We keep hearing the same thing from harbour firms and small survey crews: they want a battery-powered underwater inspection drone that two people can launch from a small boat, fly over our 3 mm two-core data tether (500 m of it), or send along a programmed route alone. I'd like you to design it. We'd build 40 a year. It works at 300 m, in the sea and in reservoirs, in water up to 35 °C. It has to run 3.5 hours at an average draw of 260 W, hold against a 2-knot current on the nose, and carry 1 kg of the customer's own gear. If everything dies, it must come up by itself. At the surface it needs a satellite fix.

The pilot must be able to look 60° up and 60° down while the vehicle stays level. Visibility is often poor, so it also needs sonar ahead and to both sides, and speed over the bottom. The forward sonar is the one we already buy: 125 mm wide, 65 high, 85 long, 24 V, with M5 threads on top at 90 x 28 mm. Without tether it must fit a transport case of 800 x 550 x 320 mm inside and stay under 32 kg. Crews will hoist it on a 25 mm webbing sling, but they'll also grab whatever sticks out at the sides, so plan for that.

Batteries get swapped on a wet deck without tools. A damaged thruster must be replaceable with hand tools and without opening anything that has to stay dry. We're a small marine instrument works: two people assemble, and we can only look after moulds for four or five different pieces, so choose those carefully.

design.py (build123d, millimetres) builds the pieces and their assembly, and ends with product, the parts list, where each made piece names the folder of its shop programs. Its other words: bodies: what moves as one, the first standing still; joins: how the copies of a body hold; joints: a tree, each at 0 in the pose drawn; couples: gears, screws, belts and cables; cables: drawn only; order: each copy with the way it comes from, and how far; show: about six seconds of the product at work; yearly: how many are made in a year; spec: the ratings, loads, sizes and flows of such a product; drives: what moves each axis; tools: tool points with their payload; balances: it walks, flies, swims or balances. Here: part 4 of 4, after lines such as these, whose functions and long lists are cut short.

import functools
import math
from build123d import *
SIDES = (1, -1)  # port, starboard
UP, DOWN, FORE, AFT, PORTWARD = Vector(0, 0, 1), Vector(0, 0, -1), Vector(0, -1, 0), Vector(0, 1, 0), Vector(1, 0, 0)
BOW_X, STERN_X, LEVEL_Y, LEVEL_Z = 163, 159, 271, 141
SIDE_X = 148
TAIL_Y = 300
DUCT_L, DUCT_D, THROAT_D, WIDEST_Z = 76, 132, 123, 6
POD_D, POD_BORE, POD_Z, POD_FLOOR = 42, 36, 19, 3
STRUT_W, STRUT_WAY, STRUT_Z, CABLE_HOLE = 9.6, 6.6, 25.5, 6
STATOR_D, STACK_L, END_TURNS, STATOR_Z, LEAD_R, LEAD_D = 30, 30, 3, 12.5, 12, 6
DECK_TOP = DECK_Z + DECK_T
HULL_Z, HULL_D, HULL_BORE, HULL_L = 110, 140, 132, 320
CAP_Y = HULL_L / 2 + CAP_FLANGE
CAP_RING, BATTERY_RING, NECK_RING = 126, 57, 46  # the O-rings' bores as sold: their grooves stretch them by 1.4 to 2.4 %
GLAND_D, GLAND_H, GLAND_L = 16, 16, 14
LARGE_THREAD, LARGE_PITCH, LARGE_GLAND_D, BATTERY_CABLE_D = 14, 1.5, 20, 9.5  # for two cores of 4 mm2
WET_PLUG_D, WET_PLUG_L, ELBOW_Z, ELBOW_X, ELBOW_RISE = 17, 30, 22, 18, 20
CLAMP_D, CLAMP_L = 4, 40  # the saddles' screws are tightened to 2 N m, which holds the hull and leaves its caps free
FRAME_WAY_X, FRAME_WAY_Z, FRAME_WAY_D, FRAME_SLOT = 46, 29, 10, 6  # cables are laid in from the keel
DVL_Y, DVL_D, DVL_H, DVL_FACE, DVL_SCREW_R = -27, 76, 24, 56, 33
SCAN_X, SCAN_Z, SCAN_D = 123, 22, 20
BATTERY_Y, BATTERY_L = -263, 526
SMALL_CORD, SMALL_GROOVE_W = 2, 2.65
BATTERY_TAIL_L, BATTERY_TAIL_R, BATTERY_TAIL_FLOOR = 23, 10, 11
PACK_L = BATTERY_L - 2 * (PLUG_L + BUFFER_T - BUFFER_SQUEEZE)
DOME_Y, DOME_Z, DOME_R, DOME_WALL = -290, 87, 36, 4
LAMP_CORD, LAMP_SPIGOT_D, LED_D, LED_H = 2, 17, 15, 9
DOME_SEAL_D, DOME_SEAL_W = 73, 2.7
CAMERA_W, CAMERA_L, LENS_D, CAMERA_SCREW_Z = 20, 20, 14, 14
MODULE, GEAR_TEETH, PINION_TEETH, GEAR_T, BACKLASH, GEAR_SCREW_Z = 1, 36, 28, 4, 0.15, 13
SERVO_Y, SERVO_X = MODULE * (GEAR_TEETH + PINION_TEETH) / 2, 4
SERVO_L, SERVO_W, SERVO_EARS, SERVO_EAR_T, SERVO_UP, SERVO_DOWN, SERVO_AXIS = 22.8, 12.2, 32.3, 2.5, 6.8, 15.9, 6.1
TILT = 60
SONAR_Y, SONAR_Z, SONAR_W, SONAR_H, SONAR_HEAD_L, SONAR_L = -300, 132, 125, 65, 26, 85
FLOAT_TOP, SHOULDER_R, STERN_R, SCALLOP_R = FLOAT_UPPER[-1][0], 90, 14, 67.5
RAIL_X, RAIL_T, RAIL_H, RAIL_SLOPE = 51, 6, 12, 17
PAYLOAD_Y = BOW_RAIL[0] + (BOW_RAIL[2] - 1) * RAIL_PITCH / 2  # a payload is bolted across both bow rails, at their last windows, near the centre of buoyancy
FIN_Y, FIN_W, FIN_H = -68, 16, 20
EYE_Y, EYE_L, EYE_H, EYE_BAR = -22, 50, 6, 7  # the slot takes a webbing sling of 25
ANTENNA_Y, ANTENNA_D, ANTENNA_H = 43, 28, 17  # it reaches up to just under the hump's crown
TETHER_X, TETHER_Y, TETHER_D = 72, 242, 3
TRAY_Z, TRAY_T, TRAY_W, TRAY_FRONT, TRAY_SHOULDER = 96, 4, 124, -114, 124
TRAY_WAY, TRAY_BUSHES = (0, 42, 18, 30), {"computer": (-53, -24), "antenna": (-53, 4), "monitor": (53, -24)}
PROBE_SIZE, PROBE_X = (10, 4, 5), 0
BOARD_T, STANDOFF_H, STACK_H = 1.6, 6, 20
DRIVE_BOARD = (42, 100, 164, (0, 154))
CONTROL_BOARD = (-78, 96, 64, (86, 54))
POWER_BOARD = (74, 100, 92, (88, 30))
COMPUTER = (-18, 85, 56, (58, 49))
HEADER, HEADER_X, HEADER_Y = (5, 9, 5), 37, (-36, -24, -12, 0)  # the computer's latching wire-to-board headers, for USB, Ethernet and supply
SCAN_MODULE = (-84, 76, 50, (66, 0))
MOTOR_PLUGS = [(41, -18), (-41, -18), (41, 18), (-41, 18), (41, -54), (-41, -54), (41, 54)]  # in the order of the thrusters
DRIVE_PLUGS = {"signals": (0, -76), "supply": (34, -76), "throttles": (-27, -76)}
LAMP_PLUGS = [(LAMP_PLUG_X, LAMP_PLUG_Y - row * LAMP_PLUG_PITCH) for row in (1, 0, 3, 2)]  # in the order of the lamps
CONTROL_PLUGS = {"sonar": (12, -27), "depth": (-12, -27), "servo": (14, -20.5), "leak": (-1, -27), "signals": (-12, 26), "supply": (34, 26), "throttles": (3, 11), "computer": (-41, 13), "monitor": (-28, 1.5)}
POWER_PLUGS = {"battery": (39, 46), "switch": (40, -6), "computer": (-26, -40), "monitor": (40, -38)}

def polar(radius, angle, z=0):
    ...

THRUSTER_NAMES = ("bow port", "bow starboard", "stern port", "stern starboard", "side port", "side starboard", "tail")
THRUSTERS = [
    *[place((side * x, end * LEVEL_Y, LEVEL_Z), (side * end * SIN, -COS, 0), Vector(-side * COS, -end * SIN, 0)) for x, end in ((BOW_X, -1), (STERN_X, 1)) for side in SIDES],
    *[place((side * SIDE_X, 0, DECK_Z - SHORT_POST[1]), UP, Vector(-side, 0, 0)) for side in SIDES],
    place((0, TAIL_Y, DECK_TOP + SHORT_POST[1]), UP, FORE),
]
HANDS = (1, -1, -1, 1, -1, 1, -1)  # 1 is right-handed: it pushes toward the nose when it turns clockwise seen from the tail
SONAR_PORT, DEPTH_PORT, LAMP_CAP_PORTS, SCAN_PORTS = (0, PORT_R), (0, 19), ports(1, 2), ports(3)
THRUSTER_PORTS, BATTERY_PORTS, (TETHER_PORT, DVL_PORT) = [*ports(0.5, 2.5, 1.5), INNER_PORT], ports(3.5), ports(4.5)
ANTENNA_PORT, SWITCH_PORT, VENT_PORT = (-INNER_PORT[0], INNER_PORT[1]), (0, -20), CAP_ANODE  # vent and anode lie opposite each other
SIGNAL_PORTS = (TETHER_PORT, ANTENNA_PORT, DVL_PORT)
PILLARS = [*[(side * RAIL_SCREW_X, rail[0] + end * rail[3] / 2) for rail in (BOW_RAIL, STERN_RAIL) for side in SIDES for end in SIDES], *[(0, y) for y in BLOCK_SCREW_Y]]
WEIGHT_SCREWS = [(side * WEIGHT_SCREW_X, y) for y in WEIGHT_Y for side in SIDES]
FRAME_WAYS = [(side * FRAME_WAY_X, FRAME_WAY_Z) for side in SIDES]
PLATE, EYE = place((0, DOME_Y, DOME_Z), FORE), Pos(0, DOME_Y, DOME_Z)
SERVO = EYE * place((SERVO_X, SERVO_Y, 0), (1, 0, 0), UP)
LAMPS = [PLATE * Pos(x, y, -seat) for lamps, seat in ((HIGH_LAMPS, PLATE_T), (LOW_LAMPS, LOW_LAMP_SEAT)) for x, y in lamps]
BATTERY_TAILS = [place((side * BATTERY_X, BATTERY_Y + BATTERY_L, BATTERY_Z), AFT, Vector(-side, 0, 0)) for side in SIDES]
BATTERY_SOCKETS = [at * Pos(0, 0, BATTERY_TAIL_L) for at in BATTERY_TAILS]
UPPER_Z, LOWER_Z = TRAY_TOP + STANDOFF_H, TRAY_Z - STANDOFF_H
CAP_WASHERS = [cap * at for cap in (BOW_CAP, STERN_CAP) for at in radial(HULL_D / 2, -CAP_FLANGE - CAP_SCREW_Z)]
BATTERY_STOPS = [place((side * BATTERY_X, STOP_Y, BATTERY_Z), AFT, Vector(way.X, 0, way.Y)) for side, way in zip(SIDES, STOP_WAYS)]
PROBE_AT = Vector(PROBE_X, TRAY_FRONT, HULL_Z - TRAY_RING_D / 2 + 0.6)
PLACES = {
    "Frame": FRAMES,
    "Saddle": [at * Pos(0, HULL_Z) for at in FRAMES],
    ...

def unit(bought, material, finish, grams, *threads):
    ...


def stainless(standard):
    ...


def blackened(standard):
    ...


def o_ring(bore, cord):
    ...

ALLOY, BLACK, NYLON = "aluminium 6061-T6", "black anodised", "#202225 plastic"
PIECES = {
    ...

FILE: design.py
    "Neck ring": o_ring(NECK_RING, SMALL_CORD),
    "Dome ring": o_ring(DOME_SEAL_D - SMALL_CORD, SMALL_CORD),
    "Lamp ring": o_ring(LAMP_SPIGOT_D, LAMP_CORD),
    "Washer": unit("large washer ISO7093 M5, 15 x 1", "stainless steel 316", "stainless steel", 1.2),
    "Sleeve": unit("round spacer M5 x 43, plain, outside 8", "anodised aluminium", BLACK, 3.3),
    "Frame grommet": unit("slit rubber grommet for a 10 mm hole, 10 x 6, 12 mm panel", "rubber EPDM", "black rubber", 1),
    "Tray grommet": unit("rubber grommet for a 10 mm hole, 10 x 6, 4 mm panel", "rubber EPDM", "black rubber", 0.5),
    "Cable liner": unit("slit silicone cable sleeve 3 x 6.4, 14 long", "silicone", "black rubber", 0.4),
    "Gap pad": unit("thermal gap pad 50 x 40 x 6.5, very soft, self-adhesive, 2 W/mK", "silicone", "grey rubber", 30),
    "Insert": {"bought": "INSERT M4x6"},  # knurled, and melted into the ducts
    # Screws that go into metal, and the latches' nuts and knobs, are set with thread locker; penetrators, sockets, lamps, battery ends and latch rods are greased, and screws that bond to an anode go in dry
    "Collar screw": stainless("ISO7380 M3x8"),
    "Base screw": stainless("ISO4762 M3x8"),
    "Propeller screw": stainless("ISO4762 M3x10"),
    "Bridge screw": stainless("TAPPING 2.9x9.5"),
    "Nose screw": blackened("ISO4762 M3x12"),
    "Ring screw": stainless("ISO4762 M3x8"),
    "Foot screw": stainless("ISO4762 M4x16"),
    "Deck screw": stainless("ISO10642 M5x16"),
    "Clamp screw": stainless(f"ISO4762 M{CLAMP_D}x{CLAMP_L}"),
    "Scan screw": stainless("ISO7380 M4x20"),
    "Key screw": blackened("ISO7380 M3x20"),
    "Belly screw": blackened("ISO7380 M5x12"),
    "Log screw": blackened("ISO7380 M4x12"),
    "Cap screw": stainless("ISO7380 M4x10"),
    "Neck screw": stainless("ISO4762 M4x16"),
    "Anode screw": stainless("ISO4762 M5x16"),
    "Button screw": stainless("ISO4762 M3x10"),
    "Bus screw": stainless("ISO4762 M4x8"),
    "Tray screw": stainless("ISO4762 M5x10"),
    "Board screw": stainless("ISO4762 M3x6"),
    "Module screw": stainless("ISO4762 M3x8"),  # like all M3 screws and standoffs on the tray, tightened to 0.4 N m
    "Plate screw": stainless("ISO7380 M5x20"),
    "Bezel screw": stainless("ISO4762 M2x10"),
    "Bracket screw": stainless("ISO4762 M3x8"),
    "Small screw": stainless("TAPPING 2.2x9.5"),
    "Pivot screw": stainless("TAPPING 2.2x4.5"),
    "Pinion screw": stainless("ISO4762 M2x5"),
    "Hood screw": blackened("ISO7380 M4x20"),
    "Blank screw": stainless("ISO7380 M4x6"),
    "Flank screw": stainless("ISO4762 M5x50"),
    "Rail screw": stainless("ISO10642 M4x12"),
    "Block screw": stainless("ISO4762 M4x20"),
}


def named(name, *numbers):
    """Copies by number, counted from 1; without numbers, all."""
    return [f"{name}-{k}" for k in numbers or range(1, len(PLACES[name]) + 1)]


def of_thruster(k, name):
    """The copies of a piece that belong to the k-th thruster, counted from 0."""
    if name == "Propeller":
        return named("Right propeller" if HANDS[k] > 0 else "Left propeller", HANDS[: k + 1].count(HANDS[k]))
    if name == "Post":
        return named("Long post", k + 1) if k < 4 else named("Short post", k - 3)
    each = len(PLACES[name]) // len(THRUSTERS)
    return named(name, *range(k * each + 1, (k + 1) * each + 1))


def axis_of(copy):
    name, _, number = copy.rpartition("-")
    return PLACES[name][int(number) - 1].z_axis.direction


def put(copies, way=None, travel=40, **more):
    return {"put": copies, **({"from": list(way), "travel": travel} if way is not None else {}), **more}


def driven(copies, travel=25):
    """Screws, plugs and studs, each along its own axis."""
    ways = {}
    for copy in copies:
        ways.setdefault(tuple(round(v, 6) for v in axis_of(copy)), []).append(copy)
    return [put(same, way, travel) for way, same in ways.items()]


def group(name, *steps):
    return {"group": name, "steps": list(steps)}


def thruster_steps(k):
    name, nose = THRUSTER_NAMES[k], THRUSTERS[k].z_axis.direction
    own = functools.partial(of_thruster, k)
    return [
        group(f"{name} rotor", put(own("Shaft")), put(own("Rotor hub"), nose, 60), put(own("Magnet ring"), nose, 60)),
        group(f"{name} motor", put(own("Motor base")), *driven(own("Bush"), 10), put(own("Stator"), -nose, 60), put([f"@{name} rotor"], -nose, 70), put(own("Collar"), nose, 12), *driven(own("Collar screw"), 12),
              put(own("Button anode"), nose, 10), *driven(own("Button screw"), 12)),
        group(f"{name} thruster", put(own("Duct")), *driven(own("Insert"), 10), put([f"@{name} motor"], -nose, 85), *driven(own("Base screw")), put(own("Propeller"), -nose, 70), put(own("Tail cone"), -nose, 20),
              *driven(own("Propeller screw")), put(own("Bridge"), nose, 10), *driven(own("Bridge screw")), put(own("Nose cone"), nose, 10), *driven(own("Nose screw")),
              put(own("Post"), THRUSTERS[k].x_axis.direction, 15), *driven(own("Foot screw"))),
    ]


def battery_steps(k):
    outward = BATTERY_STOPS[k - 1].x_axis.direction
    return [
        group(f"battery nose {k}", put(named("Battery nose", k)), put(named("Battery ring", 2 * k - 1, 2 * k), AFT, 30), *driven(named("Vent plug", k))),
        group(f"battery tail {k}", put(named("Battery tail", k)), put(named("Battery ring", 2 * k + 3, 2 * k + 4), FORE, 30), *driven(named("Battery socket", k)),
              put(named("Button anode", len(THRUSTERS) + k), AFT, 20), *driven(named("Button screw", len(THRUSTERS) + k))),
        group(f"latch rod {k}", put(named("Latch rod", k)), put(named("Latch knob", k), AFT, 15)),
        group(f"latch {k}", put(named("Battery stop", k)), put([f"@latch rod {k}"], AFT, 170), put(named("Latch clip", k), outward, 15)),
        group(f"battery {k}", put([f"@battery tail {k}"]), put(named("Pack buffer", k + 2), FORE), put(named("Cell pack", k), FORE),  # plugged to the socket and pegged to the tail before the tube goes over it
              put(named("Battery tube", k), FORE, BATTERY_L), put(named("Pack buffer", k), FORE), put([f"@battery nose {k}"], FORE), put([f"@latch {k}"], outward)),
    ]


def lamp_steps(k):
    body = named("High lamp body", k) if k < 3 else named("Low lamp body", k - 2)
    return group(f"lamp {k}", put(body), *driven(named("Small penetrator", k)), put(named("LED module", k), FORE, 15), put(named("Lamp ring", k), FORE, 5))


# To change a battery: its plug off, its knob ten turns back, and it is drawn aft by that knob. To reach dome and camera: the four lamp plugs and the three plate screws off
# To reach boards and fuse: batteries out, the plugs and the tail thruster's two screws off, the vent open, then the rear cap is pried out and slides aft with the tray
ORDER = [
    *[step for k in range(len(THRUSTERS)) for step in thruster_steps(k)],
    *battery_steps(1), *battery_steps(2), *map(lamp_steps, (1, 2, 3, 4)),
    group("eye", put(named("Cradle")), put(named("Camera"), AFT), *driven(named("Small screw", 3, 4), 12), put(named("Tilt gear"), PORTWARD, 10), *driven(named("Small screw", 5, 6), 12)),
    group("tilt unit", put(named("Camera bracket")), put(["Servo case-1", "Servo output-1"], FORE, 55), *driven(named("Small screw", 1, 2), 25), put(named("Tilt pinion"), path=[[3.2, 0, 0], [0, 0, 50]]),
          *driven(named("Pinion screw"), 15), put(["@eye"], FORE), *[put([pin], -axis_of(pin), 15) for pin in named("Pivot pin")], *driven(named("Pivot screw"), 30),
          put(named("Cable liner"), -PORTWARD, 15)),
    group("nose", put(named("Camera housing")), put(named("Neck ring"), AFT, 10), put(["@tilt unit"], FORE, 70), *driven(named("Bracket screw"), 95), put(named("Dome ring"), FORE), put(named("Dome"), FORE),
          put(named("Front plate"), FORE, 50), *driven(named("Plate screw")), put(named("Window", 3, 4), AFT, 15), put([f"@lamp {k}" for k in (1, 2, 3, 4)], AFT, 25), put(named("Window", 1, 2), FORE, 10),
          put(named("Bezel"), FORE, 10), *driven(named("Bezel screw"), 15)),
    group("bow cap", put(named("Front cap")), put(named("Cap ring", 1, 2), AFT, 20), *driven([*named("Signal socket")[len(SIGNAL_PORTS) :], *named("Depth sensor")]), put(["@nose"], FORE),
          *driven(named("Cap washer")[len(CAP_WASHERS) :], 35), *driven(named("Neck screw"), 35)),
    group("drives", put(named("Drive board")), put(named("Bus post"), DOWN, 10), *driven(named("Bus screw", 1, 2), 12)),
    group("stern cap", put(named("Rear cap")), put(named("Cap ring", 3, 4), FORE, 20),
          *driven([*named("Thruster socket"), *named("Signal socket", 1, 2, 3), *named("Large penetrator"), *named("Vent plug", 3), *named("Main switch")]),
          put(named("Anode", 1), AFT, 60), *driven(named("Anode screw", 1), 60), put(named("Tray"), FORE), *driven(named("Tray screw")), *driven([*named("Standoff"), *named("Tray grommet"), *named("Gap pad")], 15),
          put(named("Tray ring"), FORE), *driven(named("Ring screw"), 12), put(named("Leak probe"), AFT, 10),
          put(["@drives", "Control board-1"], UP, 70), put(["Power board-1", "Computer-1", "Scan module-1"], DOWN), *driven(named("Bus screw", 3, 4), 12),
          *driven(named("Long standoff"), 10), put(named("Modem"), DOWN), *driven([*named("Board screw"), *named("Module screw")], 10)),
    group("hull", put(named("Hull tube")), put(["@bow cap"], FORE), put(["@stern cap"], AFT, HULL_L), *driven(named("Cap washer")[: len(CAP_WASHERS)], 15), *driven(named("Cap screw"), 15)),
    group("belly", put(named("Belly guard")), put([*named("Velocity log"), *named("Trim weight")], UP, 10), *driven([*named("Log screw"), *named("Belly screw")[: len(WEIGHT_SCREWS)]], 15), put(named("Keel float"), UP)),
    group("deck", put(named("Deck")), *driven(named("Pillar"), 15), *driven(named("Deck screw")[-len(PILLARS) :]),
          put(named("Flank float"), DOWN, 10), *driven(named("Sleeve"), 130), *driven(named("Washer"), 90), *driven(named("Flank screw"), 140)),
    group("top", put(named("Hump")), put(["Antenna-1", "Strobe lens-1"], DOWN), put(named("Lifting bar"), UP), *driven(named("Blank screw", 5), 10)),
    group("sonar", put(named("Sonar")), *driven(named("Blank screw", 1, 2, 3, 4), 10), put(named("Hood"), FORE), *driven(named("Hood screw"))),
    *[group(name, put(named("Frame", k)), *driven([*named("Dowel", k), *named("Battery liner", 2 * k - 1, 2 * k), *fittings, *named("Anode", k + 1)], 18), *driven(named("Anode screw", k + 1)))
      for name, k, fittings in (("bow frame", 1, named("Frame grommet", 1, 2)), ("stern frame", 2, named("Frame grommet", 3) + named("Latch nut")))],
    put(["@belly"]), put(["@bow frame", "@stern frame"], UP), *driven(named("Belly screw")[len(WEIGHT_SCREWS) :], 15),
    *[put(named("Side scan", k), side * PORTWARD) for k, side in enumerate(SIDES, 1)], *driven([*named("Scan screw"), *named("Key screw")]),
    put(["@hull"], UP, 120), put(named("Saddle"), UP, 80), *driven(named("Clamp screw"), 45),
    *[put(named("Signal plug", k), path=[[0, -15, 0], [side * 100, 0, 0]]) for k, side in enumerate(SIDES * 3, 4)],
    put(["@deck"], UP, 150), *driven(named("Deck screw", 1, 2, 3, 4)), put(["@sonar"], FORE, 100), *driven(named("Deck screw", 5, 6, 7, 8)), put(named("Sonar plug"), path=[[0, -15, 0], [0, 0, 120]]),
    *[step for k, name in enumerate(THRUSTER_NAMES) for step in (put([f"@{name} thruster"], UP if k == 6 else -THRUSTERS[k].x_axis.direction, 100), *driven(named("Deck screw", 9 + 2 * k, 10 + 2 * k)))],
    put([*named("Thruster plug"), *named("Signal plug", 1, 2, 3)], path=[[0, 55, 0], [0, 0, -200]]),
    put(["@battery 1", "@battery 2"], AFT, 650), put(named("Battery plug"), AFT, 90),
    put(named("Float"), UP, 90), put([*named("Bow rail"), *named("Stern rail")], UP, 15), *driven(named("Rail screw")), put(["@top"], UP, 15), *driven(named("Block screw"), 40),
    *driven(named("Tether grip"), 90), put(named("Grip nut"), path=[[0, 0, -10], [-16, 4, 0], [0, 0, -35], [0, 160, 0]]),
]


def cable(d, *points, finish="black rubber", start="hull"):
    """A cable through corner points, bent round each on three diameters' radius."""
    points = [Vector(point) for point in points]
    ways = [(b - a).normalized() for a, b in zip(points, points[1:])]
    through = [(points[0], ways[0])]
    for corner, before, after in zip(points[1:], ways, ways[1:]):
        reach = 3.1 * d * math.tan(math.radians(before.get_angle(after)) / 2)
        through += [(corner - before * reach, before), (corner + after * reach, after)]
    through.append((points[-1], ways[-1]))
    return {"d": d, "finish": finish, "through": [[start if k == 0 else "hull", list(point), list(way)] for k, (point, way) in enumerate(through)]}


def lane(port, y):
    """A point in line with a port of either cap."""
    return Vector(port[0], y, HULL_Z + port[1])


def plug(board, point, height=0):
    """A point over a board's plug; the lower boards hang parts down."""
    x, y = point
    return Vector(x, board[0] + y, UPPER_Z + BOARD_T + height) if board in (DRIVE_BOARD, CONTROL_BOARD) else Vector(x, board[0] + y, LOWER_Z - BOARD_T - height)


def header(side, k):
    """Where a lead leaves the computer's k-th header, and the corner under it."""
    return [Vector(side * HEADER_X, HEADER_Y[k], z) for z in (LOWER_Z - BOARD_T - HEADER[2], LOOP_Z)]


WET_END, DRY_END = CAP_Y + WET_PLUG_L, CAP_Y - GLAND_L  # where cables leave the caps' plugs and sockets
CHANNEL_Z, LOOP_Z = DECK_TOP + 3.5, 72.5


def thruster_cables(k):
    """From the motor to its plug, and from the socket to the drive board."""
    side, way = SIDES[k % 2], THRUSTER_PORTS[k]
    along = lambda x: (THRUSTERS[k] * Pos(x, 0, STRUT_Z)).position
    end = plug(DRIVE_BOARD, MOTOR_PLUGS[k])
    over = lambda z: (end.X, end.Y, z)
    if k < 2:
        outside = [along(88), *[(side * x, y, z) for x, y, z in ((72, -208, LEVEL_Z), (48, -209, 162), (9.5, -209, 166), (9.5, -207, CHANNEL_Z), (9.5, 30, CHANNEL_Z))], (way[0], 110, CHANNEL_Z), (way[0], 211, CHANNEL_Z), lane(way, 211)]
        inside = [lane(way, 75), (side * 20, 42, 142), over(138)]
    elif k < 4:
        outside = [along(88), (side * 72, 214, 124), lane(way, 214)]
        inside = [lane(way, 141), (side * 53, 122, 126), (side * 53, 84, 133), over(133)]
    elif k < 6:
        outside = [along(SIDE_X - 22), (side * 22, 209, CHANNEL_Z), lane(way, 216)]
        inside = [lane(way, 135), (end.X, 100, 152), over(152)]
    else:
        outside = [along(TAIL_Y - 200), (5, 212, 156), lane(way, 216)]
        inside = [lane(way, 135), (22, 112, 134), over(134)]
    return cable(5, along(LEAD_R + LEAD_D / 2), *outside, lane(way, WET_END)), cable(5, lane(way, DRY_END), *inside, end)


def lamp_cables(k):
    """Two cores, from the lamp to its plug and from the socket to the control board."""
    side, way, end = SIDES[k % 2], LAMP_CAP_PORTS[k], plug(CONTROL_BOARD, LAMP_PLUGS[k])
    on_axis = lambda y: (LAMPS[k].position.X, y, LAMPS[k].position.Z)
    if k < 2:
        outside = [on_axis(-209), lane(way, -209)]
        inside = [lane(way, end.Y if side < 0 else end.Y - 20)]
    else:
        outside = [on_axis(-183), (side * 61, -183, 86), (side * 54, -209, 96), lane(way, -209)]
        inside = [lane(way, -138), (side * 34, -122, 140), (side * 34, end.Y, 140)] if side < 0 else [lane(way, -130)]
    return cable(4, PLACES["LED module"][k].position, *outside, lane(way, -WET_END)), cable(4, lane(way, -DRY_END), *inside, (end.X, end.Y, Vector(inside[-1]).Z), end)


def scan_cables(k):
    """From the bar to its plug, and from the socket to the scan module."""
    side, way, (x, z) = SIDES[k], SCAN_PORTS[k], FRAME_WAYS[k]
    return (cable(4, (side * (SCAN_X - 9), -88, 17.6), (side * 66, -88, 17.6), (x, -104, z), (x, -150, z), (side * 51, -208, z), lane(way, -208), lane(way, -WET_END)),
            cable(4, lane(way, -DRY_END), lane(way, -140), (side * 20, -122, TRAY_Z - 8), (side * 20, SCAN_MODULE[0] - SCAN_MODULE[2] / 2, TRAY_Z - 8)))


def battery_cable(k):
    way, at = BATTERY_PORTS[k], (BATTERY_SOCKETS[k] * Pos(ELBOW_X, 0, ELBOW_Z)).position
    end = plug(POWER_BOARD, (SIDES[k] * POWER_PLUGS["battery"][0], POWER_PLUGS["battery"][1]), 5)
    return cable(BATTERY_CABLE_D, at, (way[0], at.Y, at.Z), (way[0], 262, at.Z), lane(way, 210), lane(way, 146), end + (0, 6, 0), end)


def through_tray(name, k):
    """Down through a grommet of the tray, and up into the computer's k-th starboard header."""
    x, y = TRAY_BUSHES[name]
    return [(x, y, 126), (x, y, LOOP_Z), *reversed(header(-1, k))]


def eye(x, y, z):
    return (x, DOME_Y + y, DOME_Z + z)


def arch_over(d, a, b, height):
    return cable(d, a, (a.X, a.Y, height), (b.X, b.Y, height), b, finish="grey plastic")


POLES = ("red plastic", "black plastic")  # single cores; the other cables have two or more
SERVO_LEAD = [eye(-8, SERVO_Y, SERVO_AXIS), eye(-8, SERVO_Y, 14), eye(-6.5, 68, 14), eye(3, 105, 3), (3, -138, DOME_Z + 3), (19, -124, 128), (19, -108, 128), plug(CONTROL_BOARD, CONTROL_PLUGS["servo"], 20), plug(CONTROL_BOARD, CONTROL_PLUGS["servo"])]
LOG_SUPPLY = plug(POWER_BOARD, POWER_PLUGS["computer"]) + (-4, 0, 0)
MODEM_BACK = COMPUTER[0] + 20
SONAR_LEAD = [(PLACES["Sonar plug"][0] * Pos(x, 0, ELBOW_Z)).position for x in (ELBOW_X + 22, ELBOW_X)]
TETHER_END = lane(TETHER_PORT, WET_END)
TETHER_RISE = [(63, 301), (51, 330), (40, 355), (26, 374), (6, 392), (-22, 407), (-38, 419), (-50, 450)]

# Rails: battery 21 to 29.4 V from two packs, each with its own protection and 40 A fuse, on two cores of 4 mm2. Each enters the power board through a shunt and an ideal diode,
#   so that neither charges the other and a loose plug is dead; they are charged out of the vehicle, each through its own socket. Behind the main switch the rail divides:
#   a bolted 60 A fuse and two brass posts to the drive board (38 A at most), and on through a slow 5 A fuse to the control board; a 3 A fuse to the 5 V 5 A converter for the computer,
#   which feeds modem, camera, antenna and scan module (3.7 A in all) and so outlives the main fuse; a 1 A fuse to the velocity log.
# On the control board the rail divides over three fast fuses: 3 A to the lamps' 12 V converter, 1.5 A to the sonar, and 1 A to the controller's own 5 V and 3.3 V. A short on a wet lead costs only that load.
# The control board's supply lead has JST VH plugs (10 A) at both ends; on that board only the four lamps' plugs are alike, and they have one pin-out.
# Braking: the packs take no current back, so a chopper on the drive board burns what the rotors give up, and holds the rail under 31 V.
# Battery monitors: each pack's voltage, current and the board's temperature, on the control board's I2C. Leak probe: an input of the controller. Either sends the vehicle up.
# Thrusters 1 to 7: channels 1 to 7 of the drive board, 10 A peak each, sensorless, three cores of 1 mm2 through the strut to a plug on the rear cap. Each has a throttle line of its own, pulled down,
#   so that it stops when its lead comes off, the watchdog resets the controller or commands are lost for 1 s. The controller keeps their sum under 35 A, and each pack under 30 A.
# Main switch: gates of the power board's switch, which cuts every rail.
# Lamps 1 to 4: switched 12 V outputs of the control board, 0.7 A each, each behind a 1.25 A fuse and a wet plug on the front cap. Tilt servo: 5 V and pulse from the control board. Depth sensor: its I2C. Sonar: its battery and Ethernet lines.
# Camera, antenna and scan module: USB of the computer. Side-scan bars: scan module. Velocity log: Ethernet of the modem, where the power board's 1 A battery lead joins its cable. Tether: modem.
# Sonar and velocity log take 18 to 32 V. There are no holding brakes, fans or shaft encoders.
# The leads from the front cap are 300 longer and lie coiled over the control board, so that the tray slides out with them plugged; each pack's leads are 100 longer and lie folded in its tail; all are drawn direct
# The tether is 500 m long and is drawn for its first 0.5 m
CABLES = [
    *[lead for k in range(len(THRUSTERS)) for lead in thruster_cables(k)], *[lead for k in range(len(LAMPS)) for lead in lamp_cables(k)], *scan_cables(0), *scan_cables(1), *map(battery_cable, (0, 1)),
    *[cable(4, (at * Pos(3 * side, 0, BATTERY_TAIL_L - 14)).position, (at * Pos(3 * side, 0, (PACK_L - BATTERY_L) / 2)).position, finish=colour) for at in BATTERY_TAILS for side, colour in zip(SIDES, POLES)],
    cable(5, (SONAR_W / 2, -234, 170), (80, -234, 170), (80, -196, 170), *SONAR_LEAD),
    cable(5, lane(SONAR_PORT, -DRY_END), lane(SONAR_PORT, -140), plug(CONTROL_BOARD, CONTROL_PLUGS["sonar"], 48), plug(CONTROL_BOARD, CONTROL_PLUGS["sonar"])),
    cable(2.5, lane(DEPTH_PORT, -DRY_END), lane(DEPTH_PORT, -142), plug(CONTROL_BOARD, CONTROL_PLUGS["depth"], 24), plug(CONTROL_BOARD, CONTROL_PLUGS["depth"]), finish="grey plastic"),
    cable(1.5, PROBE_AT + (0, PROBE_SIZE[1] / 2, PROBE_SIZE[2]), PROBE_AT + (0, PROBE_SIZE[1] / 2, 16), (9, -118, 80), (9, -118, 120), plug(CONTROL_BOARD, CONTROL_PLUGS["leak"], 14), plug(CONTROL_BOARD, CONTROL_PLUGS["leak"]), finish="grey plastic"),
    cable(2.5, eye(-CAMERA_W / 2, 0, 0), eye(-32, 0, 0), eye(-27, 20, 10), eye(-14, 50, 16), eye(-11, 68, 11), eye(-3, 105, 0), (-3, -140, DOME_Z), (-20, -115, 76), (-HEADER_X, -60, LOOP_Z), *reversed(header(-1, 0)), start="camera"),
    *[cable(1.2, *[Vector(point) + (1.4 * k, 0, 0) for point in SERVO_LEAD], finish=colour) for k, colour in enumerate(("orange plastic", *POLES), -1)],  # pulse, 5 V and return
    cable(5, polar(DVL_D / 2, 150, FRAME_WAY_Z) + (0, DVL_Y, 0), (-FRAME_WAY_X, DVL_Y + 27, FRAME_WAY_Z), (-FRAME_WAY_X, 212, FRAME_WAY_Z), lane(DVL_PORT, 212), lane(DVL_PORT, WET_END)),
    cable(5, lane(DVL_PORT, DRY_END), lane(DVL_PORT, MODEM_BACK)),
    cable(2.5, LOG_SUPPLY, LOG_SUPPLY + 24 * DOWN, (-21, 16, 63), (-21, MODEM_BACK, 63), finish="grey plastic"),
    cable(4, (0, ANTENNA_Y, FLOAT_TOP), (0, ANTENNA_Y, CHANNEL_Z), (0, 90, CHANNEL_Z), (-6, 130, CHANNEL_Z), (-6, 208, CHANNEL_Z), (-6, 211, 152), lane(ANTENNA_PORT, 214), lane(ANTENNA_PORT, WET_END)),
    cable(2.5, lane(ANTENNA_PORT, DRY_END), lane(ANTENNA_PORT, 6), *through_tray("antenna", 3), finish="grey plastic"),
    cable(2.5, lane(TETHER_PORT, DRY_END), lane(TETHER_PORT, MODEM_BACK), finish="grey plastic"),
    cable(2.5, lane(SWITCH_PORT, DRY_END), lane(SWITCH_PORT, 140), (20, 122, 71), plug(POWER_BOARD, POWER_PLUGS["switch"], 18), plug(POWER_BOARD, POWER_PLUGS["switch"]), finish="grey plastic"),
    *[arch_over(2.5, plug(DRIVE_BOARD, point), plug(CONTROL_BOARD, CONTROL_PLUGS[name]), 132 if name == "throttles" else 128) for name, point in DRIVE_PLUGS.items()],
    cable(2.5, plug(CONTROL_BOARD, CONTROL_PLUGS["computer"]), plug(CONTROL_BOARD, CONTROL_PLUGS["computer"], 19), *through_tray("computer", 1), finish="grey plastic"),
    cable(2.5, plug(CONTROL_BOARD, CONTROL_PLUGS["monitor"]), plug(CONTROL_BOARD, CONTROL_PLUGS["monitor"], 30), (30, -60, 138), (*TRAY_BUSHES["monitor"], 132), (*TRAY_BUSHES["monitor"], 80), (47, 10, LOOP_Z),
          plug(POWER_BOARD, POWER_PLUGS["monitor"], 17), plug(POWER_BOARD, POWER_PLUGS["monitor"]), finish="grey plastic"),
    cable(2.5, plug(POWER_BOARD, POWER_PLUGS["computer"]), plug(POWER_BOARD, POWER_PLUGS["computer"], 19), (HEADER_X, 22, 71), *reversed(header(1, 3)), finish="grey plastic"),
    cable(2.5, (20, -70, TRAY_Z - 14), (20, -70, LOOP_Z), (HEADER_X, -55, LOOP_Z), *reversed(header(1, 0)), finish="grey plastic"),
    cable(2.5, *header(1, 1), (HEADER_X, -8, 64), (23, -8, 64), finish="grey plastic"),
    cable(TETHER_D, TETHER_END, (TETHER_END.X, 232, TETHER_END.Z), (24, TETHER_Y, 100), (TETHER_X, TETHER_Y, 135), (TETHER_X, TETHER_Y, 272), *[(x, TETHER_Y, z) for x, z in TETHER_RISE], finish="#e6d9b0 plastic"),
]

ROTOR_PIECES = ("Shaft", "Rotor hub", "Magnet ring", "Collar", "Collar screw", "Propeller", "Tail cone", "Propeller screw")
THRUST_TURNS = {"ahead": (1, 1, 1, 1, 0, 0, 0), "dive": (0, 0, 0, 0, -1, -1, 0), "nose down": (0, 0, 0, 0, 0, 0, 1), "yaw": (1, -1, 1, -1, 0, 0, 0)}


def swim(*legs):
    """The angles that the propellers have reached after these legs, of three turns each."""
    return {name: 1080 * sum(THRUST_TURNS[leg][k] for leg in legs) for k, name in enumerate(THRUSTER_NAMES)}


product = {
    "name": "Hybrid underwater inspection vehicle",
    "yearly": 40,
    "pieces": PIECES,
    "bodies": {
        "hull": ["Hull tube-1"],
        **{f"{name} rotor": [copy for piece in ROTOR_PIECES for copy in of_thruster(k, piece)] for k, name in enumerate(THRUSTER_NAMES)},
        "camera": ["Cradle-1", "Camera-1", "Tilt gear-1", *named("Small screw", 3, 4, 5, 6)],
        "servo": ["Servo output-1", "Tilt pinion-1", "Pinion screw-1"],
    },
    "joins": [
        *[[copy, of_thruster(k, other)[0], how] for k in range(len(THRUSTERS)) for piece, other, how in (
            ("Bush", "Motor base", "press"), ("Stator", "Motor base", "glue"), ("Rotor hub", "Shaft", "press"), ("Magnet ring", "Rotor hub", "glue"), ("Insert", "Duct", "press")) for copy in of_thruster(k, piece)],
        *[[liner, named("Frame")[k // 2], "glue"] for k, liner in enumerate(named("Battery liner"))],
        *[["Hull tube-1", half, "clamp"] for half in named("Frame") + named("Saddle")],
        *[[module, body, "glue"] for module, body in zip(named("LED module"), named("High lamp body") + named("Low lamp body"))],
        ["Antenna-1", "Hump-1", "glue"],
        *[[dowel, frame, "press"] for dowel, frame in zip(named("Dowel"), named("Frame"))],
        *[[stop, tube, "glue"] for stop, tube in zip(named("Battery stop"), named("Battery tube"))],
        ["Leak probe-1", "Tray ring-1", "glue"],
        ["Cable liner-1", "Pivot pin-2", "press"],
        *[[pad, "Tray-1", "glue"] for pad in named("Gap pad")],
    ],
    "joints": [
        *[{"name": name, "type": "hinge", "on": "hull", "moves": f"{name} rotor", "at": list(at.position), "axis": list(at.z_axis.direction * hand)} for name, at, hand in zip(THRUSTER_NAMES, THRUSTERS, HANDS)],
        {"name": "tilt", "type": "hinge", "on": "hull", "moves": "camera", "at": list(EYE.position), "axis": [1, 0, 0], "range": [-TILT, TILT]},
        {"name": "servo", "type": "hinge", "on": "hull", "moves": "servo", "at": list(SERVO.position), "axis": [1, 0, 0]},
    ],
    "couples": [{"follows": "servo", "drive": "tilt", "ratio": -GEAR_TEETH / PINION_TEETH, "between": ["Tilt pinion-1", "Tilt gear-1"]}],
    "drives": [
        *[{"joint": name, "by": [*of_thruster(k, "Stator"), *of_thruster(k, "Magnet ring")], "rated": 0.6, "peak": 0.9, "speed": 13200} for k, name in enumerate(THRUSTER_NAMES)],  # standing, 45 N at 1450 rpm and 68 N at the peak torque
        {"joint": "tilt", "by": ["Servo case-1", "Servo output-1"], "rated": 0.07, "peak": 0.2, "speed": 60},
    ],
    "tools": [{"on": "Bow rail-1", "at": [0, PAYLOAD_Y, FLOAT_TOP + RAIL_H], "payload_kg": 1}],
    "balances": True,
    "cables": CABLES,
    "order": ORDER,
    "show": [
        {"move": swim("dive", "nose down"), "seconds": 1.2, "steady": True},
        {"light": True, "seconds": 0.4},
        {"move": {**swim("dive", "nose down", "ahead"), "tilt": 50}, "seconds": 1.6, "steady": True},
        {"move": {**swim("dive", "nose down", "ahead", "yaw"), "tilt": -50}, "seconds": 1.6, "steady": True},
        {"move": {**swim("ahead", "ahead", "yaw"), "tilt": 0}, "seconds": 1.4, "steady": True},
    ],
    "spec": {
        "size": [475, 705, 290], "grams": 27700, "volts": 25.2, "watts": 260, "run_hours": 3.5, "ip": 68,
        "loads": [
            *[{"on": of_thruster(k, "Duct")[0], "newtons": 70, "way": list(THRUSTERS[k].z_axis.direction), "at": list((THRUSTERS[k] * Pos(0, 0, POD_Z)).position)} for k in (0, 4)],  # peak thrust on a long and a short post
            {"on": "Duct-5", "newtons": 135, "way": list(UP), "at": [SIDE_X + DUCT_D / 2, 0, THRUSTERS[4].position.Z]},  # carried by its two side ducts; their feet bear twice that, soaked
            {"on": "Lifting bar-1", "newtons": 270, "way": list(UP), "at": [0, EYE_Y, FLOAT_TOP + FIN_H]},  # hoisted by its lifting bar
        ],
    },
}
